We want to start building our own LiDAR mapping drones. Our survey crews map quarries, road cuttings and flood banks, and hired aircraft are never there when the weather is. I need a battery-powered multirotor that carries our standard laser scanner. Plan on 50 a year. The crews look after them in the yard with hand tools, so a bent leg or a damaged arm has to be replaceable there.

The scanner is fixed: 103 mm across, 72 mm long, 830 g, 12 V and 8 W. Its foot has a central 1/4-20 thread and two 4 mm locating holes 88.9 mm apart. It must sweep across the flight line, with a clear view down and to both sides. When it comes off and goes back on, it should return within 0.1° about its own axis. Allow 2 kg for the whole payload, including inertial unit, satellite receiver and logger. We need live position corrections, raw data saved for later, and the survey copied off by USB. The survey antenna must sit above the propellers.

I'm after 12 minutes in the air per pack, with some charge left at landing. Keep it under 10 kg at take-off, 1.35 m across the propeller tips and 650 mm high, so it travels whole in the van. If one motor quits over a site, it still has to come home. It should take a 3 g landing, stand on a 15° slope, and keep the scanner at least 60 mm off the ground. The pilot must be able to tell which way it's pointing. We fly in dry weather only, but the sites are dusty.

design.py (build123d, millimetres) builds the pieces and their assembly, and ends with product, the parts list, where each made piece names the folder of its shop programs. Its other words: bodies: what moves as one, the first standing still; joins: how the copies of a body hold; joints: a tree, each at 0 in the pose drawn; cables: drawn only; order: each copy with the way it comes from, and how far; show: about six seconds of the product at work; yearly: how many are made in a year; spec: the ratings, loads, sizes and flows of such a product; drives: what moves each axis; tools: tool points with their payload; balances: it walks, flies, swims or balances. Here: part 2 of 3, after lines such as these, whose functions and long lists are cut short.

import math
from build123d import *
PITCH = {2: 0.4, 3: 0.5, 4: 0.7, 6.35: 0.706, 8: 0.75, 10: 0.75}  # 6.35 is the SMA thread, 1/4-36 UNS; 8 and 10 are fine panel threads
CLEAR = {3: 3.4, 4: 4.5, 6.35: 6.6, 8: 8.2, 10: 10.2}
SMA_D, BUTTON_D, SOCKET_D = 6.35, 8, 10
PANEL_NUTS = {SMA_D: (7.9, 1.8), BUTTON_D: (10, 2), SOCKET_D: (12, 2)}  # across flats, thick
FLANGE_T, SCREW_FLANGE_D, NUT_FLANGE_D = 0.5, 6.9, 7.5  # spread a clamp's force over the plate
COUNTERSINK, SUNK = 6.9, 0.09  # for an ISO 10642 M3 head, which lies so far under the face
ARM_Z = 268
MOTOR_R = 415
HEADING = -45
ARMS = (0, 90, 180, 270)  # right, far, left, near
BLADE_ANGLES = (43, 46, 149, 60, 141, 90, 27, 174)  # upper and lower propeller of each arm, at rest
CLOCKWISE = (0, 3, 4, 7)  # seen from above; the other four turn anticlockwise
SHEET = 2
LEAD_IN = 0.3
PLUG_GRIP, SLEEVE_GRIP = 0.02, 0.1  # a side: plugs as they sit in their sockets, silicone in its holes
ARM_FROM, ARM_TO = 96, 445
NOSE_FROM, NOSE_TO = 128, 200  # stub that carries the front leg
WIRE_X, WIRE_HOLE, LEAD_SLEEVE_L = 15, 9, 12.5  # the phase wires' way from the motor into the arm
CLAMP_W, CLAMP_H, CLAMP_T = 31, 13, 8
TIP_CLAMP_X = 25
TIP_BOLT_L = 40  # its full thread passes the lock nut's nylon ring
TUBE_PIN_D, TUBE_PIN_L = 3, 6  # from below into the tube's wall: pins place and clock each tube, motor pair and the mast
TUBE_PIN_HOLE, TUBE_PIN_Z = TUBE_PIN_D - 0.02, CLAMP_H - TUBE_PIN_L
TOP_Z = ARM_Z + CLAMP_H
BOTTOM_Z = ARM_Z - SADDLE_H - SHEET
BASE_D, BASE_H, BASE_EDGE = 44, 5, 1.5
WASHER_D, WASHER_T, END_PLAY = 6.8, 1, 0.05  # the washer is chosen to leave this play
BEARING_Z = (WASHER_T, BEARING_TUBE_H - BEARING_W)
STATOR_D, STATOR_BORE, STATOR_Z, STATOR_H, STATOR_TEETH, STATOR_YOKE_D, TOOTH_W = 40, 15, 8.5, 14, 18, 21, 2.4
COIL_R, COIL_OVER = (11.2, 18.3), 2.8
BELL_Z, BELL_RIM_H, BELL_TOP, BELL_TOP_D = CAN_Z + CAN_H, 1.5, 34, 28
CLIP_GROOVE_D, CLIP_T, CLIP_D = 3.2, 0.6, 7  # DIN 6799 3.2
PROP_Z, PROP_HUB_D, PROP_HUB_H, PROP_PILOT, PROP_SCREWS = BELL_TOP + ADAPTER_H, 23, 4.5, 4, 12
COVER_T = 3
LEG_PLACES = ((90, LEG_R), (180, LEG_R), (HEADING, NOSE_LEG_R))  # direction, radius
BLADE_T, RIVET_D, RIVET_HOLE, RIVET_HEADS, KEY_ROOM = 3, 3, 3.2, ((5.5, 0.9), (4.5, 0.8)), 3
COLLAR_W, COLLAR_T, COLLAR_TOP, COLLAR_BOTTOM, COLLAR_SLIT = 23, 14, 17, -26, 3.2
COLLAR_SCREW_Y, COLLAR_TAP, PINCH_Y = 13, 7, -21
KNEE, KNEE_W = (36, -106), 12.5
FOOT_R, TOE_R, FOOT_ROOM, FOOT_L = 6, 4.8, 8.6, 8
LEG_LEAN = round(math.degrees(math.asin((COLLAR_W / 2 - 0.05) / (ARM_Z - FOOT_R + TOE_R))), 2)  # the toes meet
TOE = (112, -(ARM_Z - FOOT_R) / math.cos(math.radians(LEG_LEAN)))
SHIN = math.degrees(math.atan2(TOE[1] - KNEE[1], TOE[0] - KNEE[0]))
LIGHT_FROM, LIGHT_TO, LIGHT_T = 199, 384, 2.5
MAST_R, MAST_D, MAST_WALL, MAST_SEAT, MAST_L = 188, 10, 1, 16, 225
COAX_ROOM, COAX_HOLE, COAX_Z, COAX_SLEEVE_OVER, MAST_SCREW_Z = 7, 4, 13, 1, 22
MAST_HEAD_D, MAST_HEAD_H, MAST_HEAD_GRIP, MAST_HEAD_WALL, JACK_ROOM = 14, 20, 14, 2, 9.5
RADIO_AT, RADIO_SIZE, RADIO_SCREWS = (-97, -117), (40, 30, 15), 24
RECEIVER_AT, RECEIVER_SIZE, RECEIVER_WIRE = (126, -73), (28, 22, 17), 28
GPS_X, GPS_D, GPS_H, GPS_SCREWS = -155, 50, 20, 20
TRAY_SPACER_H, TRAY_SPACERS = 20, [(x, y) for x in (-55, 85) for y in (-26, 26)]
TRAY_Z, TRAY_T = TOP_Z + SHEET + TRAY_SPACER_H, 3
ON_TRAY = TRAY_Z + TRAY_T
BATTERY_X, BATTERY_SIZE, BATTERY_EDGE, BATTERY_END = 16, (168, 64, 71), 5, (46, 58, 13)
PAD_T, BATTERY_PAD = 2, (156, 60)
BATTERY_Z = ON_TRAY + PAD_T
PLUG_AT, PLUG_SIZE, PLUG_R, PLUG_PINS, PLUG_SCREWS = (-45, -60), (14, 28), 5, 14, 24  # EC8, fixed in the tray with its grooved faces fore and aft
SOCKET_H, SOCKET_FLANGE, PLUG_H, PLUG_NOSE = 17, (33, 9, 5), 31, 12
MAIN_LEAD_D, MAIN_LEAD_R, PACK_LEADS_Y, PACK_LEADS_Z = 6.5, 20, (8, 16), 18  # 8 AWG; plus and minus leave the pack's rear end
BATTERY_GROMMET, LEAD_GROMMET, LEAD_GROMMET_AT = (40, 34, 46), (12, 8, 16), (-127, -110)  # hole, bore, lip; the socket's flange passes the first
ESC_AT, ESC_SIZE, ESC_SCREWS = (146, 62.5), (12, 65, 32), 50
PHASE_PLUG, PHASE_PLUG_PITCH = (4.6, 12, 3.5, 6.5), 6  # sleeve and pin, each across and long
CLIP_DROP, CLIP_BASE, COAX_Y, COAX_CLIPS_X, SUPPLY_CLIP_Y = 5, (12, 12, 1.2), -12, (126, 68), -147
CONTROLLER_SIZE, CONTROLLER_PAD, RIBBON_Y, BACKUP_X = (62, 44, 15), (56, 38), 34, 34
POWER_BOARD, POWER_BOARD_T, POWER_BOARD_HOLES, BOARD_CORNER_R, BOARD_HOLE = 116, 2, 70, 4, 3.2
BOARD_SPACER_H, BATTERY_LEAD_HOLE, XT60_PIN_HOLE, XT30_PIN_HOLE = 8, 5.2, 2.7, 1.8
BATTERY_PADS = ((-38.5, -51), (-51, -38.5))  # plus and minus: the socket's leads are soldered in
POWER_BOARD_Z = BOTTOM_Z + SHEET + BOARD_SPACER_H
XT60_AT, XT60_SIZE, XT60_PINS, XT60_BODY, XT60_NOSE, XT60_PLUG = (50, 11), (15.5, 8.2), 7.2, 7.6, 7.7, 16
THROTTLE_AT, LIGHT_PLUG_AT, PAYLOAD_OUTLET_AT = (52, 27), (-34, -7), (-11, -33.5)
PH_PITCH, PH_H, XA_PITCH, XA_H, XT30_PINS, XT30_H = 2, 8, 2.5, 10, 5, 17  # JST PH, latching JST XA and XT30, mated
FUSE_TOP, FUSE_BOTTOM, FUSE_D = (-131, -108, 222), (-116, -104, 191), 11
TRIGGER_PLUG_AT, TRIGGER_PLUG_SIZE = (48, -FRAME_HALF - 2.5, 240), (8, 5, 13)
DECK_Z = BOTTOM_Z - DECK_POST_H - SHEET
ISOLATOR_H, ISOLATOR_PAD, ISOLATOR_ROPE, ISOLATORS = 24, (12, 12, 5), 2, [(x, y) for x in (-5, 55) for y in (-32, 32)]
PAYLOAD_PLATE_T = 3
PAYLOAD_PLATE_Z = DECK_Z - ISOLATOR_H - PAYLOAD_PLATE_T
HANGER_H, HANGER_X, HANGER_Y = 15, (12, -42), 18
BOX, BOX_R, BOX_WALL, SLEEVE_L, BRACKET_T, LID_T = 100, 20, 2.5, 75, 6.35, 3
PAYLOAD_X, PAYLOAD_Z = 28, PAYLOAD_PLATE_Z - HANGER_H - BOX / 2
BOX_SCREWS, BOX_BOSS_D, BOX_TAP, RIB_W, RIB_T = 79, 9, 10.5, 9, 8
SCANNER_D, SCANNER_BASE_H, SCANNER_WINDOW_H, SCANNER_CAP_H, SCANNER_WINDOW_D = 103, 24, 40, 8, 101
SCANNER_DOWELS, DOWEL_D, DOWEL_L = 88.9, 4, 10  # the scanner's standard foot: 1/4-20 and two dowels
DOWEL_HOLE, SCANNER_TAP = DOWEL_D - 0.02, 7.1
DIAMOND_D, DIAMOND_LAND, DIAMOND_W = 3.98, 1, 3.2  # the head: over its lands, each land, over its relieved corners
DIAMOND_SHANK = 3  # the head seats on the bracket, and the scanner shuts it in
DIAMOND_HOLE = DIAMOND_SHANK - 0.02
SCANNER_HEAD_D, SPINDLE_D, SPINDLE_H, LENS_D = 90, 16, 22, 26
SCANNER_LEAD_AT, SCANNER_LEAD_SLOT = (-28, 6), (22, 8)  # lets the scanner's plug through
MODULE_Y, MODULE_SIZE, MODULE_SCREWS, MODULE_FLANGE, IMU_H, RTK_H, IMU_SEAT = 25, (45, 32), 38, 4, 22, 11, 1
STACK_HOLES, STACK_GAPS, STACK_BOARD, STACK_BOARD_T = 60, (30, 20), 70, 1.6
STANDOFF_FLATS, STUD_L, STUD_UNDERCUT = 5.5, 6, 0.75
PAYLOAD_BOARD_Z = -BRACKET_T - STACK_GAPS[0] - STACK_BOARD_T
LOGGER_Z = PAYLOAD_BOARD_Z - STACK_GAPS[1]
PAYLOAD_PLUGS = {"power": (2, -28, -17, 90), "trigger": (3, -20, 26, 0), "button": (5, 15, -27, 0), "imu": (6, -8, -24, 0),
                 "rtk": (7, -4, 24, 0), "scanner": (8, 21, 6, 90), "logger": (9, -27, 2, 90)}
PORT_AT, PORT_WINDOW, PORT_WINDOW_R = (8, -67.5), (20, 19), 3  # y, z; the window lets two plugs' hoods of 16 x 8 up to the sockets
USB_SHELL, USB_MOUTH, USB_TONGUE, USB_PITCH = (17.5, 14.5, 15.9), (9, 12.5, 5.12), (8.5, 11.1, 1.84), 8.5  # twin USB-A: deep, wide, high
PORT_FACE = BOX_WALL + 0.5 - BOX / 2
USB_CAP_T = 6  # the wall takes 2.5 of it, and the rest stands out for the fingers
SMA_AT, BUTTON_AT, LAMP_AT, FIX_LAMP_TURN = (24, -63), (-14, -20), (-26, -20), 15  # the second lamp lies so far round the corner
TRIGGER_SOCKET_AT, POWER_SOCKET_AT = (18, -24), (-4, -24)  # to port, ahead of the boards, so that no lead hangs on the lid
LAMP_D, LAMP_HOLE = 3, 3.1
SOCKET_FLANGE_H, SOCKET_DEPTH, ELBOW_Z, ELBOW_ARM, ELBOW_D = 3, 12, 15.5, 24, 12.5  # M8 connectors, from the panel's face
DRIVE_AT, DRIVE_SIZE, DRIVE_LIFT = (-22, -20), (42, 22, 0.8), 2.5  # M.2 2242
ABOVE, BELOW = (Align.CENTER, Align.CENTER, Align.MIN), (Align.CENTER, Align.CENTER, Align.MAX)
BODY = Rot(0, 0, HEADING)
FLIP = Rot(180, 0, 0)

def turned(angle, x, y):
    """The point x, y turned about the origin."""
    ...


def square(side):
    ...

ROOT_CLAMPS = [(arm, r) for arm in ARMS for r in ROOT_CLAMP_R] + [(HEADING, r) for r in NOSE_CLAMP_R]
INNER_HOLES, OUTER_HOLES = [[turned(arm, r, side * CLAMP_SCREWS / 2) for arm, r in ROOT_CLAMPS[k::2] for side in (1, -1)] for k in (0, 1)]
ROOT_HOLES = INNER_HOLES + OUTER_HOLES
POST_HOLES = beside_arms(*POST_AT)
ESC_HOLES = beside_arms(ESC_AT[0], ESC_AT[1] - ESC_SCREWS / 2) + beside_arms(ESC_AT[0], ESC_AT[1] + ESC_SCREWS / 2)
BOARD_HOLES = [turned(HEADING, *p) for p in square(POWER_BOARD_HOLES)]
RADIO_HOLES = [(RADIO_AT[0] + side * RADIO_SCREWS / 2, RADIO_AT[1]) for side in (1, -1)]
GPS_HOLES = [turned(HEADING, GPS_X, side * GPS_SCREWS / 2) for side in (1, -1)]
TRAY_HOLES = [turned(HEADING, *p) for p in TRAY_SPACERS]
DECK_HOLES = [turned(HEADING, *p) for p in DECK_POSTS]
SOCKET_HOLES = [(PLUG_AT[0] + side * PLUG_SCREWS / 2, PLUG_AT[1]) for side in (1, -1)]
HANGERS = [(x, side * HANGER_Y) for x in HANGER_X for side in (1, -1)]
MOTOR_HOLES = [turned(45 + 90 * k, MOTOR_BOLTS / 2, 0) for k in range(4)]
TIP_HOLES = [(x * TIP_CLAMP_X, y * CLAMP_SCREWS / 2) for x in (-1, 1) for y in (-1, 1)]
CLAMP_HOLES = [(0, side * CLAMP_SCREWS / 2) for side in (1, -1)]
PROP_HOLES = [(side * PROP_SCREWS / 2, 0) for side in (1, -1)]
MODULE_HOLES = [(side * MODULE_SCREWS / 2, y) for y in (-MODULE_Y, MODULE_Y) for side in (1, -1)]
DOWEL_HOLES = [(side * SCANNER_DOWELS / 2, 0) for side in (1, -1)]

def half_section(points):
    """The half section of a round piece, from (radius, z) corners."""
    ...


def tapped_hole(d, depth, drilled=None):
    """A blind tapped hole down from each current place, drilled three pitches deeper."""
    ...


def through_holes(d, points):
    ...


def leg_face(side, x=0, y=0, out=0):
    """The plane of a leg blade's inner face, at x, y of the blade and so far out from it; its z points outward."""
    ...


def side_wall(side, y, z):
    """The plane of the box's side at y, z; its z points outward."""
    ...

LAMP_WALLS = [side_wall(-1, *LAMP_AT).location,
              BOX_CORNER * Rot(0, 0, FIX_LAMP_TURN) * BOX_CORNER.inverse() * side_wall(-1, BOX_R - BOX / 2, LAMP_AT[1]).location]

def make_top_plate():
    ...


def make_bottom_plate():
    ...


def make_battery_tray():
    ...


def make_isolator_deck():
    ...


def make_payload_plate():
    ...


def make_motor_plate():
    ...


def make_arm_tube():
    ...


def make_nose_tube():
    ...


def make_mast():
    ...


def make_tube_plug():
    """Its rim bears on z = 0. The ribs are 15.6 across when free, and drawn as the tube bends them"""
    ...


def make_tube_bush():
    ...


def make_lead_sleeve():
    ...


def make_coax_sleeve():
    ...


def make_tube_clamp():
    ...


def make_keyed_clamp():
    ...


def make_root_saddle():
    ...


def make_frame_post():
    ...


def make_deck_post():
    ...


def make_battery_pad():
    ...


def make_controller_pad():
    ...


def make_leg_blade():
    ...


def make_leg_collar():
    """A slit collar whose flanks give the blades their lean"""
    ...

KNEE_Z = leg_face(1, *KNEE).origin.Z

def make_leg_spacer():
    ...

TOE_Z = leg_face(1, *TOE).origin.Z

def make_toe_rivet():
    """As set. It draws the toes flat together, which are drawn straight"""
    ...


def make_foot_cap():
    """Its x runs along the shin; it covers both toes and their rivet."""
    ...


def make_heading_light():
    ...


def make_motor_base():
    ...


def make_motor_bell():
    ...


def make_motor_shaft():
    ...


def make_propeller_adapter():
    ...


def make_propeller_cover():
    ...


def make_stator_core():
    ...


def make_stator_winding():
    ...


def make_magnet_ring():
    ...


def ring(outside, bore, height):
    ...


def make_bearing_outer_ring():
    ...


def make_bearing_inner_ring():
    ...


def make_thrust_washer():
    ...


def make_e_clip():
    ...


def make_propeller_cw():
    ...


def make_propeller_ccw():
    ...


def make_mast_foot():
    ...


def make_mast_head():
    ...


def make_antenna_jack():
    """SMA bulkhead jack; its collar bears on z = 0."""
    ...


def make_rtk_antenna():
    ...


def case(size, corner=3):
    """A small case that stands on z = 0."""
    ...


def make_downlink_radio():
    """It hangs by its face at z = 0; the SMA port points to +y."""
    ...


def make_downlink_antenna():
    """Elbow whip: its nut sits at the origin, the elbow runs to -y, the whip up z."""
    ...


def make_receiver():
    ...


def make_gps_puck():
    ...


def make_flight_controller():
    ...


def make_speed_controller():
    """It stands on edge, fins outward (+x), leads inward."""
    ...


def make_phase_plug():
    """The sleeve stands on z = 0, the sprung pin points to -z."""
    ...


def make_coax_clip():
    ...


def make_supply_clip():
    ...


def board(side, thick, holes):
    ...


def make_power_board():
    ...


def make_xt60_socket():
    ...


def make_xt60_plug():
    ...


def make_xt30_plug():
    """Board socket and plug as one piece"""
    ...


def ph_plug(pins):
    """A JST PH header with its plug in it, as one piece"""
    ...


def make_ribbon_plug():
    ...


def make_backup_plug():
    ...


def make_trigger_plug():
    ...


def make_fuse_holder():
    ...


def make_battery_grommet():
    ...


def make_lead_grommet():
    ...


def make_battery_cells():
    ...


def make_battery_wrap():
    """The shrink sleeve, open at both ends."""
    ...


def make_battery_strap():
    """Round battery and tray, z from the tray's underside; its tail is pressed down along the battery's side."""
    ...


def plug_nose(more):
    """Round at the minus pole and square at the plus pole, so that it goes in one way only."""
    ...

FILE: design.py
def make_battery_socket():
    """Panel socket, z from the tray's top. Its flange lies under the tray, which lifts off it and leaves the leads alone."""
    with BuildPart() as socket:
        with BuildSketch(Plane.XY.offset(-TRAY_T)):
            RectangleRounded(*PLUG_SIZE, PLUG_R)
            SlotOverall(*SOCKET_FLANGE[:2])
        extrude(amount=-SOCKET_FLANGE[2])
        with BuildSketch(Plane.XY.offset(-TRAY_T)):
            RectangleRounded(*PLUG_SIZE, PLUG_R)
        extrude(amount=TRAY_T + SOCKET_H)
        chamfer(socket.edges().group_by(Axis.Z)[-1], LEAD_IN)
        extrude(plug_nose(0).moved(Pos(0, 0, SOCKET_H)), -PLUG_NOSE - 0.5, mode=Mode.SUBTRACT)
        through_holes(3, [(PLUG_SCREWS / 2, 0), (-PLUG_SCREWS / 2, 0)])
    return socket.part


def make_battery_plug():
    with BuildPart() as plug:
        with BuildSketch():
            RectangleRounded(*PLUG_SIZE, PLUG_R)
        extrude(amount=PLUG_H)
        fillet(plug.edges().group_by(Axis.Z)[-1], 2)
        extrude(plug_nose(PLUG_GRIP), -PLUG_NOSE)
        with Locations(*[(side * PLUG_SIZE[0] / 2, 0, z) for side in (1, -1) for z in (8, 13, 18)]):  # finger grooves
            Box(1.2, PLUG_SIZE[1], 2, mode=Mode.SUBTRACT)
    return plug.part


# ---------------------------------------------------------------- payload

def make_isolator():
    pad, loop_r = ISOLATOR_PAD, (ISOLATOR_H - ISOLATOR_PAD[2]) / 2
    with BuildPart() as loop:
        with BuildSketch(Plane.YZ.offset(pad[0] / 4)):
            with Locations((0, pad[2] / 2)):
                Circle(ISOLATOR_ROPE / 2)
        revolve(axis=Axis((pad[0] / 4, 0, ISOLATOR_H / 2), (0, -1, 0)), revolution_arc=180)
    with BuildPart() as isolator:
        with Locations((0, 0, ISOLATOR_H / 2 - loop_r), (0, 0, ISOLATOR_H / 2 + loop_r)):
            Box(*pad)
        with PolarLocations(0, 2), GridLocations(1, pad[1] - 2 * ISOLATOR_ROPE, 1, 2):
            add(loop.part)
        Hole(4 / 2)
    return isolator.part


def sleeve_section():
    with BuildSketch() as room:
        RectangleRounded(BOX - 2 * BOX_WALL, BOX - 2 * BOX_WALL, BOX_R - BOX_WALL)
        with PolarLocations(BOX_SCREWS / math.sqrt(2), 4, 45):  # bosses for the cover screws
            Circle(BOX_BOSS_D / 2, mode=Mode.SUBTRACT)
        with Locations((HANGER_Y, BOX / 2), (-HANGER_Y, BOX / 2)):
            Rectangle(RIB_W, 2 * RIB_T, mode=Mode.SUBTRACT)
        fillet(room.vertices().filter_by(lambda v: abs(v.X) < HANGER_Y + RIB_W and v.Y > 0), 1)
        fillet(room.vertices().sort_by(lambda v: math.hypot(v.X, v.Y))[-8:], 1)
    with BuildSketch() as section:
        RectangleRounded(BOX, BOX, BOX_R)
        add(room.sketch, mode=Mode.SUBTRACT)
    return section.sketch


def make_box_sleeve():
    front, rear = -BRACKET_T, -BRACKET_T - SLEEVE_L
    with BuildPart() as sleeve:
        extrude(sleeve_section().moved(Pos(0, 0, rear)), SLEEVE_L)
        with Locations(Pos(0, 0, front), Pos(0, 0, rear) * FLIP), Locations(*square(BOX_SCREWS)):
            tapped_hole(4, BOX_TAP)
        with Locations(*[Plane((y, BOX / 2, x - PAYLOAD_X), z_dir=(0, 1, 0)) for x, y in HANGERS]):
            Cylinder(4 / 2, RIB_T, align=BELOW, mode=Mode.SUBTRACT)
        for side, at, d in ((-1, SMA_AT, SMA_D), (-1, BUTTON_AT, BUTTON_D), (1, TRIGGER_SOCKET_AT, SOCKET_D), (1, POWER_SOCKET_AT, SOCKET_D)):
            with Locations(side_wall(side, *at)):
                Cylinder(CLEAR[d] / 2, BOX_WALL + 1, align=BELOW, mode=Mode.SUBTRACT)
        with Locations(*LAMP_WALLS):
            Cylinder(LAMP_HOLE / 2, 2 * BOX_WALL + 1, mode=Mode.SUBTRACT)
        with BuildSketch(side_wall(-1, *PORT_AT)):
            RectangleRounded(*PORT_WINDOW, PORT_WINDOW_R)
        extrude(amount=-BOX_WALL, mode=Mode.SUBTRACT)
    return sleeve.part


def make_scanner_bracket():
    """Scanner on its front, IMU in a seat on its back: both feel the same motion."""
    with BuildPart() as bracket:
        with BuildSketch():
            RectangleRounded(BOX, BOX, BOX_R)
        extrude(amount=-BRACKET_T)
        with BuildSketch(Plane.XY.offset(-BRACKET_T)):
            with Locations((0, -MODULE_Y)):
                RectangleRounded(MODULE_SIZE[0] + 0.2, MODULE_SIZE[1] + 0.2, 3.5)
        extrude(amount=IMU_SEAT, mode=Mode.SUBTRACT)
        through_holes(CLEAR[6.35], [(0, 0)])
        with BuildSketch(), Locations(SCANNER_LEAD_AT):
            SlotOverall(*SCANNER_LEAD_SLOT, rotation=90)
        extrude(amount=-BRACKET_T, mode=Mode.SUBTRACT)
        through_holes(DOWEL_HOLE, DOWEL_HOLES[:1])
        through_holes(DIAMOND_HOLE, DOWEL_HOLES[1:])
        through_holes(CLEAR[4], square(BOX_SCREWS))
        through_holes(3, square(STACK_HOLES) + MODULE_HOLES)
    return bracket.part


def make_box_lid():
    with BuildPart() as lid:
        with BuildSketch():
            RectangleRounded(BOX, BOX, BOX_R)
        extrude(amount=LID_T)
        through_holes(CLEAR[4], square(BOX_SCREWS))
    return lid.part


def make_usb_cap():
    """It closes the ports' window, z from the wall's outside. It is 20.6 x 19.6 when free, and drawn as the window squeezes it"""
    with BuildPart() as cap:
        with BuildSketch(Plane.XY.offset(-BOX_WALL)):
            RectangleRounded(PORT_WINDOW[0] + 2 * PLUG_GRIP, PORT_WINDOW[1] + 2 * PLUG_GRIP, PORT_WINDOW_R + PLUG_GRIP)
        extrude(amount=USB_CAP_T)
    return cap.part


def make_scanner_base():
    with BuildPart() as base:
        Cylinder(SCANNER_D / 2, SCANNER_BASE_H, align=ABOVE)
        chamfer(base.edges().filter_by(GeomType.CIRCLE), 1)
        Cylinder(SPINDLE_D / 2, SCANNER_BASE_H + SPINDLE_H, align=ABOVE)
        Cylinder(6.35 / 2, SCANNER_TAP, align=ABOVE, mode=Mode.SUBTRACT)
        with Locations(*DOWEL_HOLES):
            Cylinder(DOWEL_D / 2 + 0.02, 5.5, align=ABOVE, mode=Mode.SUBTRACT)
    return base.part


def make_scanner_window():
    return ring(SCANNER_WINDOW_D, SCANNER_WINDOW_D - 4, SCANNER_WINDOW_H)


def make_scanner_cap():
    with BuildPart() as cap:
        Cylinder(SCANNER_D / 2, SCANNER_CAP_H, align=ABOVE)
        fillet(cap.edges().group_by(Axis.Z)[-1], 2)
    return cap.part


def make_scanner_head():
    """Lens frame with its two lenses, between the motor board and the signal board"""
    height = SCANNER_WINDOW_H - 1
    with BuildPart() as head:
        with Locations((0, 0, 0), (0, 0, height - 3)):
            Cylinder(SCANNER_HEAD_D / 2, 3, align=ABOVE)
        Box(60, 56, height, align=ABOVE)
        with Locations(*[Plane((side * (LENS_D / 2 + 1), 0, height / 2), z_dir=(0, -1, 0)) for side in (1, -1)]):
            Cylinder(LENS_D / 2, 35, align=ABOVE)
        Cylinder(SPINDLE_D / 2 + 0.05, SPINDLE_H - 0.45, align=ABOVE, mode=Mode.SUBTRACT)
    return head.part


def module(height):
    """A cased module on a flange with two screw holes."""
    with BuildPart() as unit:
        with BuildSketch():
            RectangleRounded(*MODULE_SIZE, 3.5)
        extrude(amount=MODULE_FLANGE)
        add(case((MODULE_SCREWS - 8, MODULE_SIZE[1] - 2, height)))
        through_holes(CLEAR[3], [(MODULE_SCREWS / 2, 0), (-MODULE_SCREWS / 2, 0)])
    return unit.part


def make_imu():
    return module(IMU_H)


def make_rtk_receiver():
    return module(RTK_H)


def make_payload_board():
    return board(STACK_BOARD, STACK_BOARD_T, STACK_HOLES)


def make_logger():
    """Single-board computer; its parts lie toward -z, its ports reach the box's side."""
    with BuildPart() as logger:
        with Locations((0, 0, -STACK_BOARD_T)):
            add(board(STACK_BOARD, STACK_BOARD_T, STACK_HOLES))
            with Locations((PORT_FACE + 1, PORT_AT[0])):  # tongue under the ports
                Box(USB_SHELL[0], USB_SHELL[1] + 3, STACK_BOARD_T, align=(Align.MIN, Align.CENTER, Align.MIN))
            with Locations((2, 10)):
                Box(30, 30, 12, align=BELOW)  # processor under its heat sink
            with Locations((STACK_BOARD / 2, PAYLOAD_PLUGS["logger"][2])):
                Box(6, 18, 9, align=(Align.MAX, Align.CENTER, Align.MAX))
            with Locations(DRIVE_AT):  # socket and screw post of the drive
                Box(6, DRIVE_SIZE[1] + 2, DRIVE_LIFT + 2, align=BELOW)
                with Locations((0, 0, -DRIVE_LIFT)):
                    Box(*DRIVE_SIZE, align=(Align.MIN, Align.CENTER, Align.MAX), mode=Mode.SUBTRACT)
                with Locations((DRIVE_SIZE[0] - 3, 0)):
                    Cylinder(2.5, DRIVE_LIFT, align=BELOW)
                    Hole(2 / 2)
    return logger.part


def make_logger_ports():
    """Twin USB-A socket, by which the survey comes off; the middle of its face is the origin, and it looks to -x."""
    inward = (Align.MIN, Align.CENTER, Align.CENTER)
    with BuildPart() as ports:
        Box(*USB_SHELL, align=inward)
        with Locations((0, 0, USB_PITCH / 2), (0, 0, -USB_PITCH / 2)):
            Box(*USB_MOUTH, align=inward, mode=Mode.SUBTRACT)
            with Locations((USB_MOUTH[0], 0)):
                Box(*USB_TONGUE, align=(Align.MAX, Align.CENTER, Align.MAX))
    return ports.part


def make_drive():
    with BuildPart() as drive:
        Box(*DRIVE_SIZE, align=(Align.MIN, Align.CENTER, Align.MAX))
        with Locations((13, 0), (27, 0)):
            Box(12, 18, 2.2, align=BELOW)
        through_holes(2.4, [(DRIVE_SIZE[0] - 3, 0)])
    return drive.part


def panel_part(thread, head_d, head_h, inside):
    """A part that goes through a wall from outside and takes a nut, its head on z = 0."""
    with BuildPart() as part:
        Cylinder(head_d / 2, head_h, align=ABOVE)
        chamfer(part.edges().group_by(Axis.Z)[-1], min(head_h / 3, 1.5))
        Cylinder(thread / 2, inside, align=BELOW)
    return part.part


def make_box_jack():
    """Jack and cable plug as one piece"""
    return panel_part(SMA_D, 9, 12, 6)


def make_box_button():
    return panel_part(BUTTON_D, 10.5, 2.5, 14)


def make_box_socket():
    """M8, front mount. Supply has four contacts and trigger three, so that neither takes the other's plug; contacts left off"""
    with BuildPart() as socket:
        with BuildSketch():
            RegularPolygon(PANEL_NUTS[SOCKET_D][0] / 2, 6, major_radius=False)
        extrude(amount=SOCKET_FLANGE_H)
        Cylinder(SOCKET_D / 2, SOCKET_DEPTH, align=BELOW)
        with Locations((0, 0, SOCKET_FLANGE_H)):
            Cylinder(8 / 2, 7, align=BELOW, mode=Mode.SUBTRACT)
    return socket.part


def make_box_plug():
    """M8 angled cable plug, z from the panel's face; its cable leaves along +x. Ring and body as one piece"""
    with BuildPart() as plug:
        with Locations((0, 0, SOCKET_FLANGE_H)):
            Cylinder(8 / 2, 6.5, align=BELOW)
            Cylinder(10 / 2, 4.5, align=ABOVE)
        with Locations((0, 0, SOCKET_FLANGE_H + 4.5)):
            Cylinder(ELBOW_D / 2, ELBOW_Z + ELBOW_D / 2 - SOCKET_FLANGE_H - 4.5, align=ABOVE)
        fillet(plug.edges().group_by(Axis.Z)[-1], 3)
        with Locations(Plane.YZ * Pos(0, ELBOW_Z)):
            Cylinder(ELBOW_D / 2 - 1.5, ELBOW_ARM, align=ABOVE)
    return plug.part


def make_box_lamp():
    """Its flange lies on z = 0 to 1."""
    with BuildPart() as lamp:
        Cylinder(LAMP_D / 2, 5.16, align=ABOVE)
        fillet(lamp.edges().group_by(Axis.Z)[-1], LAMP_D / 2 - 0.15)
        Cylinder(3.8 / 2, 1, align=ABOVE)
        Box(3, 0.5, 4, align=BELOW)
    return lamp.part


# ---------------------------------------------------------------- fasteners

HEADS = {"button": {3: (5.7, 1.65, 2), 4: (7.6, 2.2, 2.5)}, "cap": {2: (3.8, 2, 1.5), 3: (5.5, 3, 2.5), 6.35: (9.5, 6.35, 4.76)}}  # across, high, key


def key_socket(top, key, depth):
    with BuildSketch(Plane.XY.offset(top)) as socket:
        RegularPolygon(key / 2, 6, major_radius=False)
    extrude(socket.sketch, -depth, mode=Mode.SUBTRACT)


def shank(d, length):
    return [(0, -length), (0.38 * d, -length), (d / 2, 0.12 * d - length)]


def make_button_screw(d, length):
    across, high, key = HEADS["button"][d]
    with BuildPart() as screw:
        with BuildSketch(Plane.XZ):
            with BuildLine():
                Polyline((0.2 * across, high), (0, high), *shank(d, length), (d / 2, 0), (across / 2, 0), (across / 2, 0.15 * high))
                RadiusArc((across / 2, 0.15 * high), (0.2 * across, high), -0.6 * across)
            make_face()
        revolve(axis=Axis.Z)
        key_socket(high, key, 0.6 * high)
    return screw.part


def make_cap_screw(d, length):
    across, high, key = HEADS["cap"][d]
    with BuildPart() as screw:
        revolve(half_section([*shank(d, length), (d / 2, 0), (across / 2, 0), (across / 2, 0.9 * high), (0.45 * across, high), (0, high)]), Axis.Z)
        key_socket(high, key, 0.55 * high)
    return screw.part


def make_countersunk_screw(length):
    with BuildPart() as screw:
        revolve(half_section([*shank(3, length), (1.5, -1.86), (3.36, 0), (0, 0)]), Axis.Z)
        key_socket(0, 2, 1.3)
    return screw.part


def make_set_screw(length):
    with BuildPart() as screw:
        revolve(half_section([*shank(3, length), (1.5, 0), (0, 0)]), Axis.Z)
        key_socket(0, 1.5, 1.6)
    return screw.part


def make_flange_screw(length):
    with BuildPart() as screw:
        add(make_button_screw(3, length))
        Cylinder(SCREW_FLANGE_D / 2, FLANGE_T, align=ABOVE)
    return screw.part


def make_flange_nut():
    with BuildPart() as nut:
        Cylinder(NUT_FLANGE_D / 2, FLANGE_T, align=ABOVE)
        with BuildSketch(Plane.XY.offset(FLANGE_T)):
            RegularPolygon(5.5 / 2, 6, major_radius=False)
        extrude(amount=2.4)
        with Locations((0, 0, FLANGE_T + 2.4)):
            Cone(2.6, 2.2, 1.6, align=ABOVE)
        Hole(3 / 2)
    return nut.part


def make_panel_nut(d):
    flats, thick = PANEL_NUTS[d]
    with BuildPart() as nut:
        with BuildSketch():
            RegularPolygon(flats / 2, 6, major_radius=False)
        extrude(amount=thick)
        Hole(d / 2)
    return nut.part


def make_dowel(d, length):
    with BuildPart() as dowel:
        Cylinder(d / 2, length, align=ABOVE)
        chamfer(dowel.edges().filter_by(GeomType.CIRCLE), LEAD_IN)
    return dowel.part


def make_diamond_pin():
    """Its round shank is pressed in up to the head, whose two lands look along y, square to the line to the dowel."""
    shank_r, head_r, neck = DIAMOND_SHANK / 2, DIAMOND_D / 2, DOWEL_L / 2
    with BuildPart() as pin:
        revolve(half_section([(0, 0), (shank_r - LEAD_IN, 0), (shank_r, LEAD_IN), (shank_r, neck), (head_r, neck),
                              (head_r, DOWEL_L - 2 * LEAD_IN), (head_r - LEAD_IN, DOWEL_L), (0, DOWEL_L)]), Axis.Z)
        land = Vector(DIAMOND_LAND / 2, math.sqrt(head_r ** 2 - DIAMOND_LAND ** 2 / 4))
        with BuildSketch(Plane.XY.offset(neck)), PolarLocations(0, 2):
            Polygon((DIAMOND_W / 2, 0), (land.X, -land.Y), (DOWEL_D, -land.Y), (DOWEL_D, land.Y), (land.X, land.Y), align=None)
        extrude(amount=DOWEL_L - neck, mode=Mode.SUBTRACT)
    return pin.part


def make_standoff(length):
    """Male-female; it stands on z = 0 with its stud to -z."""
    with BuildPart() as standoff:
        Cylinder(0.59 * STANDOFF_FLATS, length, align=ABOVE)
        chamfer(standoff.edges().filter_by(GeomType.CIRCLE), 0.08 * STANDOFF_FLATS)
        with BuildSketch():
            RegularPolygon(STANDOFF_FLATS / 2, 6, major_radius=False, rotation=30)
        extrude(amount=length, mode=Mode.INTERSECT)
        with Locations((0, 0, length)):
            Cylinder(3 / 2, STUD_L, align=BELOW, mode=Mode.SUBTRACT)
        Cylinder(3 / 2 - 0.65 * PITCH[3], STUD_UNDERCUT, align=BELOW)
        with Locations((0, 0, -STUD_UNDERCUT)):
            Cylinder(3 / 2, STUD_L - STUD_UNDERCUT, align=BELOW)
        chamfer(standoff.edges().group_by(Axis.Z)[0], LEAD_IN)
    return standoff.part


# ---------------------------------------------------------------- places

def at(points, z, frame=Pos(), turn=Pos()):
    return [frame * Pos(x, y, z) * turn for x, y in points]


def on_arm(angle, radius):
    return Rot(0, 0, angle) * Pos(radius, 0, ARM_Z)


TUBES = [(arm, ARM_FROM, ARM_TO) for arm in ARMS] + [(HEADING, NOSE_FROM, NOSE_TO)]
TUBE_ROOTS = [on_arm(arm, start) * Rot(0, -90, 0) for arm, start, _ in TUBES]
TUBE_TIPS = [on_arm(arm, end) * Rot(0, 90, 0) for arm, _, end in TUBES]
TIPS = [on_arm(arm, MOTOR_R) for arm in ARMS]
MOTORS = [tip * side * Pos(0, 0, CLAMP_H + SHEET) for tip in TIPS for side in (Pos(), FLIP)]
ROTORS = [motor * Rot(0, 0, (-1) ** k * (BLADE_ANGLES[k] - ARMS[k // 2])) for k, motor in enumerate(MOTORS)]
PROPELLERS = [rotor * (Pos(0, 0, PROP_Z + PROP_HUB_H) * FLIP if k % 2 else Pos(0, 0, PROP_Z)) for k, rotor in enumerate(ROTORS)]
ANTICLOCKWISE = [k for k in range(8) if k not in CLOCKWISE]
LEGS = [on_arm(*place) for place in LEG_PLACES]
MAST = on_arm(ARMS[0], MAST_R)
SADDLES = [on_arm(*place) * FLIP for place in ROOT_CLAMPS]
KEYED_CLAMPS = [*(tip * Pos(-TIP_CLAMP_X, 0) * FLIP for tip in TIPS), MAST * FLIP]
MAST_HEAD = MAST * Pos(0, 0, MAST_SEAT + MAST_L - MAST_HEAD_GRIP)
PAYLOAD = BODY * Plane((PAYLOAD_X, 0, PAYLOAD_Z), x_dir=(0, 1, 0), z_dir=(1, 0, 0)).location
DRIVE = PAYLOAD * Pos(*DRIVE_AT, LOGGER_Z - STACK_BOARD_T - DRIVE_LIFT)
POWER = BODY * Pos(0, 0, POWER_BOARD_Z + POWER_BOARD_T)
FEEDS = [(arm, side) for arm in ARMS for side in (1, -1)]  # the controller beside each arm, for its upper and its lower motor
BOARD_EDGES = [Rot(0, 0, arm + 45 * side - HEADING) for arm, side in FEEDS]
XT60_PLACES = [edge * Pos(XT60_AT[0], -side * XT60_AT[1]) for edge, (_, side) in zip(BOARD_EDGES, FEEDS)]
THROTTLE_PLACES = [edge * Pos(THROTTLE_AT[0], -side * THROTTLE_AT[1]) * Rot(0, 0, 90) for edge, (_, side) in zip(BOARD_EDGES, FEEDS)]
SOCKET = BODY * Pos(*PLUG_AT, ON_TRAY)
BATTERY = BODY * Pos(BATTERY_X, 0, BATTERY_Z + BATTERY_SIZE[2] / 2)
FUSE = Plane(FUSE_TOP, z_dir=Vector(FUSE_BOTTOM) - Vector(FUSE_TOP)).location
ON_TOP, ON_BOTTOM, LID_Z = TOP_Z + SHEET, BOTTOM_Z + SHEET, -BRACKET_T - SLEEVE_L - LID_T
ESC_FACE = ESC_AT[0] - ESC_SIZE[0] / 2
PHASE_PLUGS = [on_arm(arm, ESC_FACE) * Pos(0, side * ESC_AT[1] + k * PHASE_PLUG_PITCH) * Rot(0, -90, 0) for arm, side in FEEDS for k in (-1, 0, 1)]
GROMMET_X, GROMMET_Y = turned(-HEADING, *LEAD_GROMMET_AT)
JACK, BUTTON = [PAYLOAD * side_wall(-1, *spot).location for spot in (SMA_AT, BUTTON_AT)]
LAMPS = [PAYLOAD * wall for wall in LAMP_WALLS]
TRIGGER_SOCKET = PAYLOAD * side_wall(1, *TRIGGER_SOCKET_AT).location  # its cable leaves upward
POWER_SOCKET = PAYLOAD * side_wall(1, *POWER_SOCKET_AT).location * Rot(0, 0, -90)  # its cable leaves aft
PAYLOAD_BOARD = PAYLOAD * Pos(0, 0, PAYLOAD_BOARD_Z + STACK_BOARD_T) * Rot(0, 180, 0)
BOARD_PLUGS = {pins: PAYLOAD_BOARD * Pos(x, y, STACK_BOARD_T) * Rot(0, 0, turn) for pins, x, y, turn in PAYLOAD_PLUGS.values()}

if __name__ == "__main__":
    m3x6, m3x8, m4x8 = make_button_screw(3, 6), make_button_screw(3, 8), make_button_screw(4, 8)
    m3x25, m4x12, m4x25 = make_button_screw(3, 25), make_button_screw(4, 12), make_button_screw(4, 25)
    tip_bolt, root_screw, cap_screw, pinch_screw = make_flange_screw(TIP_BOLT_L), make_flange_screw(25), make_cap_screw(3, 20), make_countersunk_screw(20)
    clamp, saddle, arm_tube, motor_plate = make_tube_clamp(), make_root_saddle(), make_arm_tube(), make_motor_plate()
    frame_post, deck_post, tray_spacer, board_spacer = make_frame_post(), make_deck_post(), ring(6, 3, TRAY_SPACER_H), ring(6, 3, BOARD_SPACER_H)
    base, bell, shaft, adapter, cover = make_motor_base(), make_motor_bell(), make_motor_shaft(), make_propeller_adapter(), make_propeller_cover()
    core, winding, magnets, washer, clip = make_stator_core(), make_stator_winding(), make_magnet_ring(), make_thrust_washer(), make_e_clip()
    outer_ring, inner_ring = make_bearing_outer_ring(), make_bearing_inner_ring()
    prop_cw, prop_ccw, esc = make_propeller_cw(), make_propeller_ccw(), make_speed_controller()
    blade, collar, leg_spacer, foot_cap = make_leg_blade(), make_leg_collar(), make_leg_spacer(), make_foot_cap()
    xt60_socket, xt60_plug, three_pin_plug, phase_plug = make_xt60_socket(), make_xt60_plug(), ph_plug(3), make_phase_plug()
    keyed_clamp, tube_pin, lamp = make_keyed_clamp(), make_dowel(TUBE_PIN_D, TUBE_PIN_L), make_box_lamp()
    saddle_screw, flange_nut, sma_nut, socket_nut = make_flange_screw(8), make_flange_nut(), make_panel_nut(SMA_D), make_panel_nut(SOCKET_D)
    rivet, coax_clip, box_plug = make_toe_rivet(), make_coax_clip(), make_box_plug()
    isolator, hanger, two_pin_plug, box_socket = make_isolator(), ring(8, 4.3, HANGER_H), ph_plug(2), make_box_socket()
    long_standoff, short_standoff = make_standoff(STACK_GAPS[0]), make_standoff(STACK_GAPS[1])
    m3x5, m3x10, tray_screw = make_button_screw(3, 5), make_button_screw(3, 10), make_countersunk_screw(10)
    tube_plug, tube_bush, lead_sleeve = make_tube_plug(), make_tube_bush(), make_lead_sleeve()

    assembly = Compound(children=[
        Pos(0, 0, BOTTOM_Z) * make_bottom_plate(),  # Bottom plate-1
        Pos(0, 0, TOP_Z) * make_top_plate(),  # Top plate-1
        *[place * saddle for place in SADDLES],  # Root saddle
        *[place * saddle_screw for place in at(ROOT_HOLES, BOTTOM_Z, turn=FLIP)],  # Saddle screw
        *[place * cap_screw for place in at(INNER_HOLES, TOP_Z)],  # Inner clamp screw
        *[place * root_screw for place in at(OUTER_HOLES, ON_TOP)],  # Outer clamp screw
        *[place * frame_post for place in at(POST_HOLES, ON_BOTTOM)],  # Frame post
        *[place * m3x8 for place in at(POST_HOLES, BOTTOM_Z, turn=FLIP) + at(POST_HOLES, ON_TOP)],  # Post screw
        *[on_arm(arm, ARM_FROM) * arm_tube for arm in ARMS],  # Arm tube
        on_arm(HEADING, NOSE_FROM) * make_nose_tube(),  # Nose tube-1
        *[place * tube_plug for place in TUBE_TIPS + [TUBE_ROOTS[-1]]],  # Tube plug
        *[place * tube_bush for place in TUBE_ROOTS[:-1]],  # Tube bush
        *[tip * side * Pos(x * TIP_CLAMP_X, 0) * clamp for tip in TIPS for side, x in ((Pos(), -1), (Pos(), 1), (FLIP, 1))],  # Tube clamp
        *[on_arm(*place) * clamp for place in ROOT_CLAMPS],  # Tube clamp
        *[place * keyed_clamp for place in KEYED_CLAMPS],  # Keyed clamp
        *[place * Pos(0, 0, TUBE_PIN_Z) * tube_pin for place in KEYED_CLAMPS + SADDLES[::2]],  # Tube pin
        *[motor * Pos(0, 0, -SHEET) * motor_plate for motor in MOTORS],  # Motor plate
        *[place * tip_bolt for tip in TIPS for place in at(TIP_HOLES, CLAMP_H + SHEET, tip)],  # Tip bolt
        *[place * flange_nut for tip in TIPS for place in at(TIP_HOLES, -CLAMP_H - SHEET, tip, FLIP)],  # Tip nut
        on_arm(ARMS[2], LIGHT_FROM) * make_heading_light(),  # Heading light-1

        *[motor * base for motor in MOTORS],  # Motor base
        *[place * m3x6 for motor in MOTORS for place in at(MOTOR_HOLES, -SHEET, motor, FLIP)],  # Motor screw
        *[motor * Pos(-WIRE_X, 0, BASE_H - LEAD_SLEEVE_L) * lead_sleeve for motor in MOTORS],  # Lead sleeve
        *[motor * core for motor in MOTORS],  # Stator core
        *[motor * winding for motor in MOTORS],  # Stator winding

        *[motor * Pos(0, 0, z) * outer_ring for motor in MOTORS for z in BEARING_Z],  # Bearing outer ring
        *[motor * Pos(0, 0, z) * inner_ring for motor in MOTORS for z in BEARING_Z],  # Bearing inner ring
        *[rotor * bell for rotor in ROTORS],  # Motor bell
        *[rotor * magnets for rotor in ROTORS],  # Magnet ring
        *[rotor * shaft for rotor in ROTORS],  # Motor shaft
        *[motor * washer for motor in MOTORS],  # Thrust washer
        *[motor * Pos(0, 0, -CLIP_T - END_PLAY) * clip for motor in MOTORS],  # Shaft clip
        *[rotor * Pos(0, 0, BELL_TOP) * adapter for rotor in ROTORS[::2]],  # Propeller adapter
        *[rotor * Pos(0, 0, BELL_TOP) * adapter for rotor in ROTORS[1::2]],  # Lower propeller adapter
        *[PROPELLERS[k] * prop_cw for k in CLOCKWISE],  # Propeller CW
        *[PROPELLERS[k] * prop_ccw for k in ANTICLOCKWISE],  # Propeller CCW
        *[rotor * Pos(0, 0, PROP_Z + PROP_HUB_H) * cover for rotor in ROTORS],  # Propeller cover
        *[place * m3x25 for rotor in ROTORS for place in at(PROP_HOLES, PROP_Z + PROP_HUB_H + COVER_T, rotor)],  # Propeller screw

        *[leg * collar for leg in LEGS],  # Leg collar
        *[leg * Pos(0, 0, COLLAR_TOP) * m3x10 for leg in LEGS],  # Key screw
        *[leg * leg_face(-1, y=PINCH_Y, out=-SUNK).location * pinch_screw for leg in LEGS],  # Pinch screw
        *[leg * Pos(leg_face(side, out=BLADE_T / 2).origin) * Rot(90 - side * LEG_LEAN, 0, 0) * blade for leg in LEGS for side in (1, -1)],  # Leg blade
        *[leg * leg_face(side, 0, y, BLADE_T).location * m3x8 for leg in LEGS for side in (1, -1) for y in (COLLAR_SCREW_Y, -COLLAR_SCREW_Y)],  # Blade screw
        *[leg * Pos(KNEE[0], 0, KNEE_Z) * leg_spacer for leg in LEGS],  # Leg spacer
        *[leg * leg_face(side, *KNEE, BLADE_T).location * m3x8 for leg in LEGS for side in (1, -1)],  # Knee screw
        *[leg * Pos(TOE[0], 0, TOE_Z) * rivet for leg in LEGS],  # Toe rivet
        *[leg * Pos(TOE[0], 0, FOOT_R - ARM_Z) * Rot(90, 0, SHIN) * foot_cap for leg in LEGS],  # Foot cap

        MAST * make_mast_foot(),  # Mast foot-1
        MAST * Pos(COAX_ROOM / 2 - COAX_SLEEVE_OVER, 0, COAX_Z) * Rot(0, 90, 0) * make_coax_sleeve(),  # Coax sleeve-1
        *[place * cap_screw for place in at(CLAMP_HOLES, -CLAMP_H, MAST, FLIP)],  # Mast foot screw
        MAST * Pos(0, 0, MAST_SEAT) * Rot(0, -90, 0) * make_mast(),  # Mast-1
        MAST * Pos(MAST_D / 2 + 4, 0, MAST_SCREW_Z) * Rot(0, 90, 0) * make_set_screw(4),  # Mast screw-1
        MAST_HEAD * make_mast_head(),  # Mast head-1
        MAST_HEAD * Pos(0, 0, MAST_HEAD_H - MAST_HEAD_WALL) * make_antenna_jack(),  # Antenna jack-1
        MAST_HEAD * Pos(0, 0, MAST_HEAD_H) * sma_nut,  # SMA nut-1
        MAST_HEAD * Pos(0, 0, MAST_HEAD_H + PANEL_NUTS[SMA_D][1]) * make_rtk_antenna(),  # RTK antenna-1
        Pos(*RADIO_AT, BOTTOM_Z) * FLIP * make_downlink_radio(),  # Downlink radio-1
        *[place * m3x6 for place in at(RADIO_HOLES, ON_BOTTOM)],  # Radio screw
        Pos(RADIO_AT[0], RADIO_AT[1] - RADIO_SIZE[1] / 2, BOTTOM_Z - RADIO_SIZE[2] / 2) * make_downlink_antenna(),  # Downlink antenna-1
        Pos(*RECEIVER_AT, BOTTOM_Z) * FLIP * make_receiver(),  # Receiver-1
        BODY * Pos(GPS_X, 0, ON_TOP) * make_gps_puck(),  # GPS puck-1
        *[place * m3x6 for place in at(GPS_HOLES, TOP_Z, turn=FLIP)],  # GPS screw
        BODY * Pos(0, 0, ON_TOP) * make_controller_pad(),  # Controller pad-1
        BODY * Pos(0, 0, ON_TOP + PAD_T) * make_flight_controller(),  # Flight controller-1

        *[Rot(0, 0, arm) * Pos(ESC_AT[0], side * ESC_AT[1], ON_BOTTOM) * esc for arm, side in FEEDS],  # Speed controller
        *[place * m3x6 for place in at(ESC_HOLES, BOTTOM_Z, turn=FLIP)],  # Controller screw
        *[place * phase_plug for place in PHASE_PLUGS],  # Phase plug
        BODY * Pos(0, 0, POWER_BOARD_Z) * make_power_board(),  # Power board-1
        *[place * board_spacer for place in at(BOARD_HOLES, ON_BOTTOM)],  # Board spacer
        *[place * m3x5 for place in at(BOARD_HOLES, BOTTOM_Z, turn=FLIP) + at(BOARD_HOLES, POWER_BOARD_Z + POWER_BOARD_T)],  # Board screw
        *[POWER * place * xt60_socket for place in XT60_PLACES],  # XT60 socket
        *[POWER * place * Pos(XT60_BODY, 0) * xt60_plug for place in XT60_PLACES],  # XT60 plug
        *[POWER * place * three_pin_plug for place in THROTTLE_PLACES],  # Three-pin plug
        POWER * Pos(*LIGHT_PLUG_AT) * Rot(0, 0, 90) * two_pin_plug,  # Two-pin plug-1
        POWER * Pos(0, RIBBON_Y) * make_ribbon_plug(),  # Ribbon plug-1
        POWER * Pos(BACKUP_X, 0) * Rot(0, 0, 90) * make_backup_plug(),  # Backup plug-1
        POWER * Pos(*PAYLOAD_OUTLET_AT) * make_xt30_plug(),  # XT30 plug-1
        *[Pos(x, COAX_Y, BOTTOM_Z) * FLIP * coax_clip for x in COAX_CLIPS_X],  # Coax clip
        BODY * Pos(GROMMET_X, SUPPLY_CLIP_Y, ON_BOTTOM) * Rot(0, 0, 90) * make_supply_clip(),  # Supply clip-1
        BODY * Pos(*PLUG_AT, TOP_Z) * make_battery_grommet(),  # Battery grommet-1
        Pos(*LEAD_GROMMET_AT, BOTTOM_Z) * make_lead_grommet(),  # Lead grommet-1
        FUSE * make_fuse_holder(),  # Fuse holder-1
        Pos(*TRIGGER_PLUG_AT) * make_trigger_plug(),  # Trigger plug-1

        *[place * tray_spacer for place in at(TRAY_HOLES, ON_TOP)],  # Tray spacer
        *[place * m3x8 for place in at(TRAY_HOLES, TOP_Z, turn=FLIP)],  # Spacer screw
        *[place * tray_screw for place in at(TRAY_HOLES, ON_TRAY - SUNK)],  # Tray screw
        BODY * Pos(0, 0, TRAY_Z) * make_battery_tray(),  # Battery tray-1
        BODY * Pos(BATTERY_X, 0, ON_TRAY) * make_battery_pad(),  # Battery pad-1
        SOCKET * make_battery_socket(),  # Battery socket-1
        *[place * m3x8 for place in at(SOCKET_HOLES, ON_TRAY, BODY)],  # Socket screw
        BATTERY * make_battery_cells(),  # Battery cells-1
        BATTERY * make_battery_wrap(),  # Battery wrap-1
        BODY * Pos(BATTERY_X, 0, TRAY_Z) * make_battery_strap(),  # Battery strap-1
        SOCKET * Pos(0, 0, SOCKET_H) * make_battery_plug(),  # Battery plug-1

        *[place * deck_post for place in at(DECK_HOLES, DECK_Z + SHEET)],  # Deck post
        *[place * m4x8 for place in at(DECK_HOLES, ON_BOTTOM) + at(DECK_HOLES, DECK_Z, turn=FLIP)],  # Deck screw
        BODY * Pos(0, 0, DECK_Z) * make_isolator_deck(),  # Isolator deck-1
        *[BODY * Pos(x, y, DECK_Z - ISOLATOR_H) * Rot(0, 0, math.copysign(45, -y)) * isolator for x, y in ISOLATORS],  # Isolator
        *[place * m4x8 for place in at(ISOLATORS, PAYLOAD_PLATE_Z, BODY, FLIP) + at(ISOLATORS, DECK_Z + SHEET, BODY)],  # Isolator screw
        BODY * Pos(0, 0, PAYLOAD_PLATE_Z) * make_payload_plate(),  # Payload plate-1
        *[place * hanger for place in at(HANGERS, PAYLOAD_PLATE_Z - HANGER_H, BODY)],  # Hanger spacer
        *[place * m4x25 for place in at(HANGERS, PAYLOAD_PLATE_Z + PAYLOAD_PLATE_T, BODY)],  # Hanger screw

        PAYLOAD * make_scanner_bracket(),  # Scanner bracket-1
        PAYLOAD * make_box_sleeve(),  # Box sleeve-1
        PAYLOAD * Pos(0, 0, LID_Z) * make_box_lid(),  # Box lid-1
        PAYLOAD * side_wall(-1, *PORT_AT).location * make_usb_cap(),  # USB cap-1
        *[place * m4x12 for place in at(square(BOX_SCREWS), 0, PAYLOAD) + at(square(BOX_SCREWS), LID_Z, PAYLOAD, FLIP)],  # Box screw
        PAYLOAD * Pos(*DOWEL_HOLES[0], -DOWEL_L / 2) * make_dowel(DOWEL_D, DOWEL_L),  # Scanner dowel-1
        PAYLOAD * Pos(*DOWEL_HOLES[1], -DOWEL_L / 2) * make_diamond_pin(),  # Diamond pin-1
        PAYLOAD * Pos(0, 0, -BRACKET_T) * FLIP * make_cap_screw(6.35, 12.7),  # Scanner screw-1
        PAYLOAD * make_scanner_base(),  # Scanner base-1
        PAYLOAD * Pos(0, 0, SCANNER_BASE_H + 0.5) * make_scanner_head(),  # Scanner head-1
        PAYLOAD * Pos(0, 0, SCANNER_BASE_H) * make_scanner_window(),  # Scanner window-1
        PAYLOAD * Pos(0, 0, SCANNER_BASE_H + SCANNER_WINDOW_H) * make_scanner_cap(),  # Scanner cap-1
        PAYLOAD * Pos(0, -MODULE_Y, IMU_SEAT - BRACKET_T) * FLIP * make_imu(),  # IMU-1
        PAYLOAD * Pos(0, MODULE_Y, -BRACKET_T) * FLIP * make_rtk_receiver(),  # RTK receiver-1
        *[PAYLOAD * Pos(x, y, IMU_SEAT * (y < 0) - BRACKET_T - MODULE_FLANGE) * FLIP * m3x8 for x, y in MODULE_HOLES],  # Module screw
        *[place * long_standoff for place in at(square(STACK_HOLES), -BRACKET_T, PAYLOAD, FLIP)],  # Long standoff
        PAYLOAD_BOARD * make_payload_board(),  # Payload board-1
        BOARD_PLUGS[2] * two_pin_plug,  # Two-pin plug-2
        BOARD_PLUGS[3] * three_pin_plug,  # Three-pin plug-9
        BOARD_PLUGS[5] * ph_plug(5),  # Five-pin plug-1
        BOARD_PLUGS[6] * ph_plug(6),  # Six-pin plug-1
        BOARD_PLUGS[7] * ph_plug(7),  # Seven-pin plug-1
        BOARD_PLUGS[8] * ph_plug(8),  # Eight-pin plug-1
        BOARD_PLUGS[9] * ph_plug(9),  # Nine-pin plug-1
        *[place * short_standoff for place in at(square(STACK_HOLES), PAYLOAD_BOARD_Z, PAYLOAD, FLIP)],  # Short standoff
        PAYLOAD * Pos(0, 0, LOGGER_Z) * make_logger(),  # Logger-1
        PAYLOAD * Pos(PORT_FACE, *PORT_AT) * make_logger_ports(),  # Logger ports-1
        DRIVE * make_drive(),  # Drive-1
        DRIVE * Pos(DRIVE_SIZE[0] - 3, 0, -DRIVE_SIZE[2]) * FLIP * make_cap_screw(2, 4),  # Drive screw-1
        *[place * m3x6 for place in at(square(STACK_HOLES), LOGGER_Z - STACK_BOARD_T, PAYLOAD, FLIP)],  # Logger screw
        JACK * make_box_jack(),  # Box jack-1
        JACK * Pos(0, 0, -BOX_WALL) * FLIP * sma_nut,  # SMA nut-2
        BUTTON * make_box_button(),  # Box button-1
        BUTTON * Pos(0, 0, -BOX_WALL) * FLIP * make_panel_nut(BUTTON_D),  # Button nut-1
        *[place * Pos(0, 0, -BOX_WALL - 1 - sag) * lamp for place, sag in zip(LAMPS, (0, 0.1))],  # Box lamp
        POWER_SOCKET * box_socket,  # Box socket-1
        TRIGGER_SOCKET * box_socket,  # Trigger socket-1
        *[place * Pos(0, 0, -BOX_WALL) * FLIP * socket_nut for place in (POWER_SOCKET, TRIGGER_SOCKET)],  # Box socket nut
        POWER_SOCKET * box_plug,  # Box plug-1
        TRIGGER_SOCKET * box_plug,  # Trigger elbow-1
    ])


# ---------------------------------------------------------------- wiring
# Supply rails:
#   pack, 22.2 V, 14 Ah, 210 A: battery > keyed EC8 plug and socket (the main isolator) > two 8 AWG leads, soldered into the power board.
#     56 A in hover, 146 A at full throttle, 202 A with all motors at their peak. As on any multirotor the trunk has no fuse, which
#     would stop all rotors; each branch has one of its own.
#   8 x 22.2 V, 18 A, 25 A peak: 30 A fuse and XT60 on the power board > 14 AWG pair > 40 A speed controller > bullet plugs >
#     three 18 AWG phase wires in the arm > motor.
#   2 x 5 V, 2 A: two converters on the power board, each behind its own 2 A fuse > ribbon and backup lead, both latched > the flight
#     controller's two inputs; either carries it alone. Its current-limited ports feed GPS puck, receiver and downlink radio.
#   12 V, 1 A: converter behind its own 1 A fuse > two-pin socket, which takes none of the three-pin throttle plugs > heading light.
#   payload, 22.2 V, 0.9 A: 7.5 A fuse and XT30 > 3 A in-line fuse > four-pin plug on the box > payload board, which makes 12 V, 2 A
#     (scanner) and 5 V, 2 A (IMU, RTK, logger).
# Signals: throttle and current telemetry from the flight controller by the ribbon and the power board to each speed controller, which
#   commutates on back-EMF and brakes electrically; RTK antenna > coax down the mast > box jack > RTK receiver, whose one-second pulse
#   and time the payload board passes to scanner and IMU, and its raw observations to the logger. The base station's corrections (RTCM):
#   downlink radio > flight controller > orange lead > three-pin plug on the box > payload board > RTK receiver. The orange lead
#   also starts and stops the logger. One lamp on the box shows the supply, the other an RTK fix.
# Stop: the arming button on the GPS puck and the receiver's cut channel take the throttle from all eight controllers.
#   The flight controller reads the pack's voltage and lands at 3.5 V a cell.
# Each signal lead is drawn as one round cable whatever its cores, and only plugs on made boards and on the box are drawn

def world(frame, *points):
    return [(frame * Pos(*point)).position for point in points]


def numbers(vector):
    return [round(v, 3) for v in vector]


def lead(d, finish, corners, radius=None):
    """A cable on the frame along straight runs, bent at each corner."""
    corners, radius = [Vector(corner) for corner in corners], radius or 3.4 * d
    runs = [b - a for a, b in zip(corners, corners[1:])]
    ways = [run.normalized() for run in runs]
    bends = [0, *(math.tan(math.radians(a.get_angle(b)) / 2) for a, b in zip(ways, ways[1:])), 0]
    room = [run.length / max(a + b, 1e-6) for run, a, b in zip(runs, bends, bends[1:])]
    through = [(corners[0], ways[0])]
    for k in range(1, len(runs)):
        reach = bends[k] * min(radius, room[k - 1], room[k])
        through += [(corners[k] - ways[k - 1] * reach, ways[k - 1]), (corners[k] + ways[k] * reach, ways[k])]
    through.append((corners[-1], ways[-1]))
    through = [a for a, b in zip(through, through[1:]) if (a[0] - b[0]).length > 0.5] + through[-1:]
    return {"d": d, "finish": finish, "through": [["frame", numbers(point), numbers(way)] for point, way in through]}


RED, BLACK = "red rubber", "black rubber"
PHASE_D, PHASE_PITCH, PHASE_TURN_R = 2.2, 2.5, 82
BOARD_TOP = POWER_BOARD_Z + POWER_BOARD_T
OVER_WIRES, UNDER_PLATE, CONTROLLER_Z = TOP_Z - 5, BOTTOM_Z - 8, ON_TOP + PAD_T + CONTROLLER_SIZE[2] / 2


def motor_leads(arm, side):
    """Phases, supply and throttle of one speed controller; side 1 drives the upper motor."""
    frame = Rot(0, 0, arm) * Pos(0, 0, ARM_Z)
    coil, y, leads = CLAMP_H + SHEET + STATOR_Z - COIL_OVER, side * ESC_AT[1], []
    for k, finish in zip((-1, 0, 1), (RED, BLACK, "yellow rubber")):
        off, z, lane = k * PHASE_PITCH, side * PHASE_PITCH, y - k * PHASE_PLUG_PITCH
        leads.append(lead(PHASE_D, finish, world(
            frame, (MOTOR_R - WIRE_X + 1, off, side * coil), (MOTOR_R - WIRE_X + 1, off, z), (PHASE_TURN_R + side * off, off, z),
            (PHASE_TURN_R + side * off, lane, 0), (ESC_FACE - PHASE_PLUG[1], lane, 0)), 10 - side * off / 2))
    z = BOARD_TOP + XT60_SIZE[1] / 2
    for off, finish in ((XT60_PINS / 2, RED), (-XT60_PINS / 2, BLACK)):
        x0, y0 = turned(45 * side, XT60_AT[0] + XT60_BODY + XT60_PLUG, off - side * XT60_AT[1])
        leads.append(lead(3.5, finish, world(Rot(0, 0, arm), (x0, y0, z), (x0 + side * (y + off - y0), y + off, z), (ESC_FACE, y + off, z)), 20))
    (x0, y0), z = turned(45 * side, THROTTLE_AT[0], -side * THROTTLE_AT[1]), BOARD_TOP + PH_H
    leads.append(lead(1.2, "white rubber", world(
        Rot(0, 0, arm), (x0, y0, z), (x0, y0, z + 4), (x0 + side * (y - y0), y, z + 2), (ESC_FACE, y, z + 2))))
    return leads


def battery_leads():
    """The pack's leads swing round its rear corner, with slack to pull the plug and half a twist that keeps their field off the compass;
    the socket's go down through the grommet into the board."""
    (x, y), leads = PLUG_AT, []
    top, rear = ON_TRAY + SOCKET_H + PLUG_H, BATTERY_X - BATTERY_SIZE[0] / 2 + 1.5
    below, exit_z = TRAY_Z - SOCKET_FLANGE[2], BATTERY.position.Z + PACK_LEADS_Z
    for side, wider, exit_y, pad, finish in zip((-1, 1), (0, MAIN_LEAD_D + 2), PACK_LEADS_Y, BATTERY_PADS, (RED, BLACK)):
        pole, behind, high = (x, y + side * PLUG_PINS / 2), rear - MAIN_LEAD_R - 2 - wider, top + MAIN_LEAD_R + wider
        leads.append(lead(MAIN_LEAD_D, finish, world(
            BODY, (rear, exit_y, exit_z), (behind, exit_y, exit_z), (behind, -28 - wider / 2, high), (*pole, high), (*pole, top)), MAIN_LEAD_R))
        leads.append(lead(MAIN_LEAD_D, finish, world(BODY, (*pole, below), (*pole, below - 12), (*pad, BOARD_TOP + 12), (*pad, BOARD_TOP)), MAIN_LEAD_R))
    return leads


def payload_supply():
    """From the XT30 over the phase wires, through its clip and the grommet, and in a slack loop round the back of the box; the red core runs through the fuse."""
    def to_grommet(off):
        (x, y), lane, low = PAYLOAD_OUTLET_AT, GROMMET_X + off * 1.5, ON_BOTTOM + CLIP_DROP
        return world(BODY, (x + off * XT30_PINS / 2, y, BOARD_TOP + XT30_H), (x + off * XT30_PINS / 2, y, OVER_WIRES - 1),
                     (lane, SUPPLY_CLIP_Y + 47, OVER_WIRES - 1), (lane, SUPPLY_CLIP_Y + 31, OVER_WIRES - 1), (lane, SUPPLY_CLIP_Y + 11, low),
                     (lane, GROMMET_Y, low), (lane, GROMMET_Y, BOTTOM_Z - 5))

    def to_box(off):
        y, z = POWER_SOCKET_AT[0] + off, LID_Z - 15
        return world(PAYLOAD, (-BOX / 2 - 28, y - 9, z), (BOX / 2 + ELBOW_Z, y, z), (BOX / 2 + ELBOW_Z, y, POWER_SOCKET_AT[1] - ELBOW_ARM))
    fuse_in, fuse_out = world(FUSE, (0, 0, -6), (0, 0, 0)), world(FUSE, (0, 0, round(math.dist(FUSE_TOP, FUSE_BOTTOM))), (0, 0, 70))
    return [lead(2, RED, to_grommet(1) + fuse_in), lead(2, RED, fuse_out + to_box(1.3), 25),
            lead(2, BLACK, to_grommet(-1) + [(-138, -102, 219), (-118, -94, 172), (-112, -50, 126)] + to_box(-1.3), 25)]
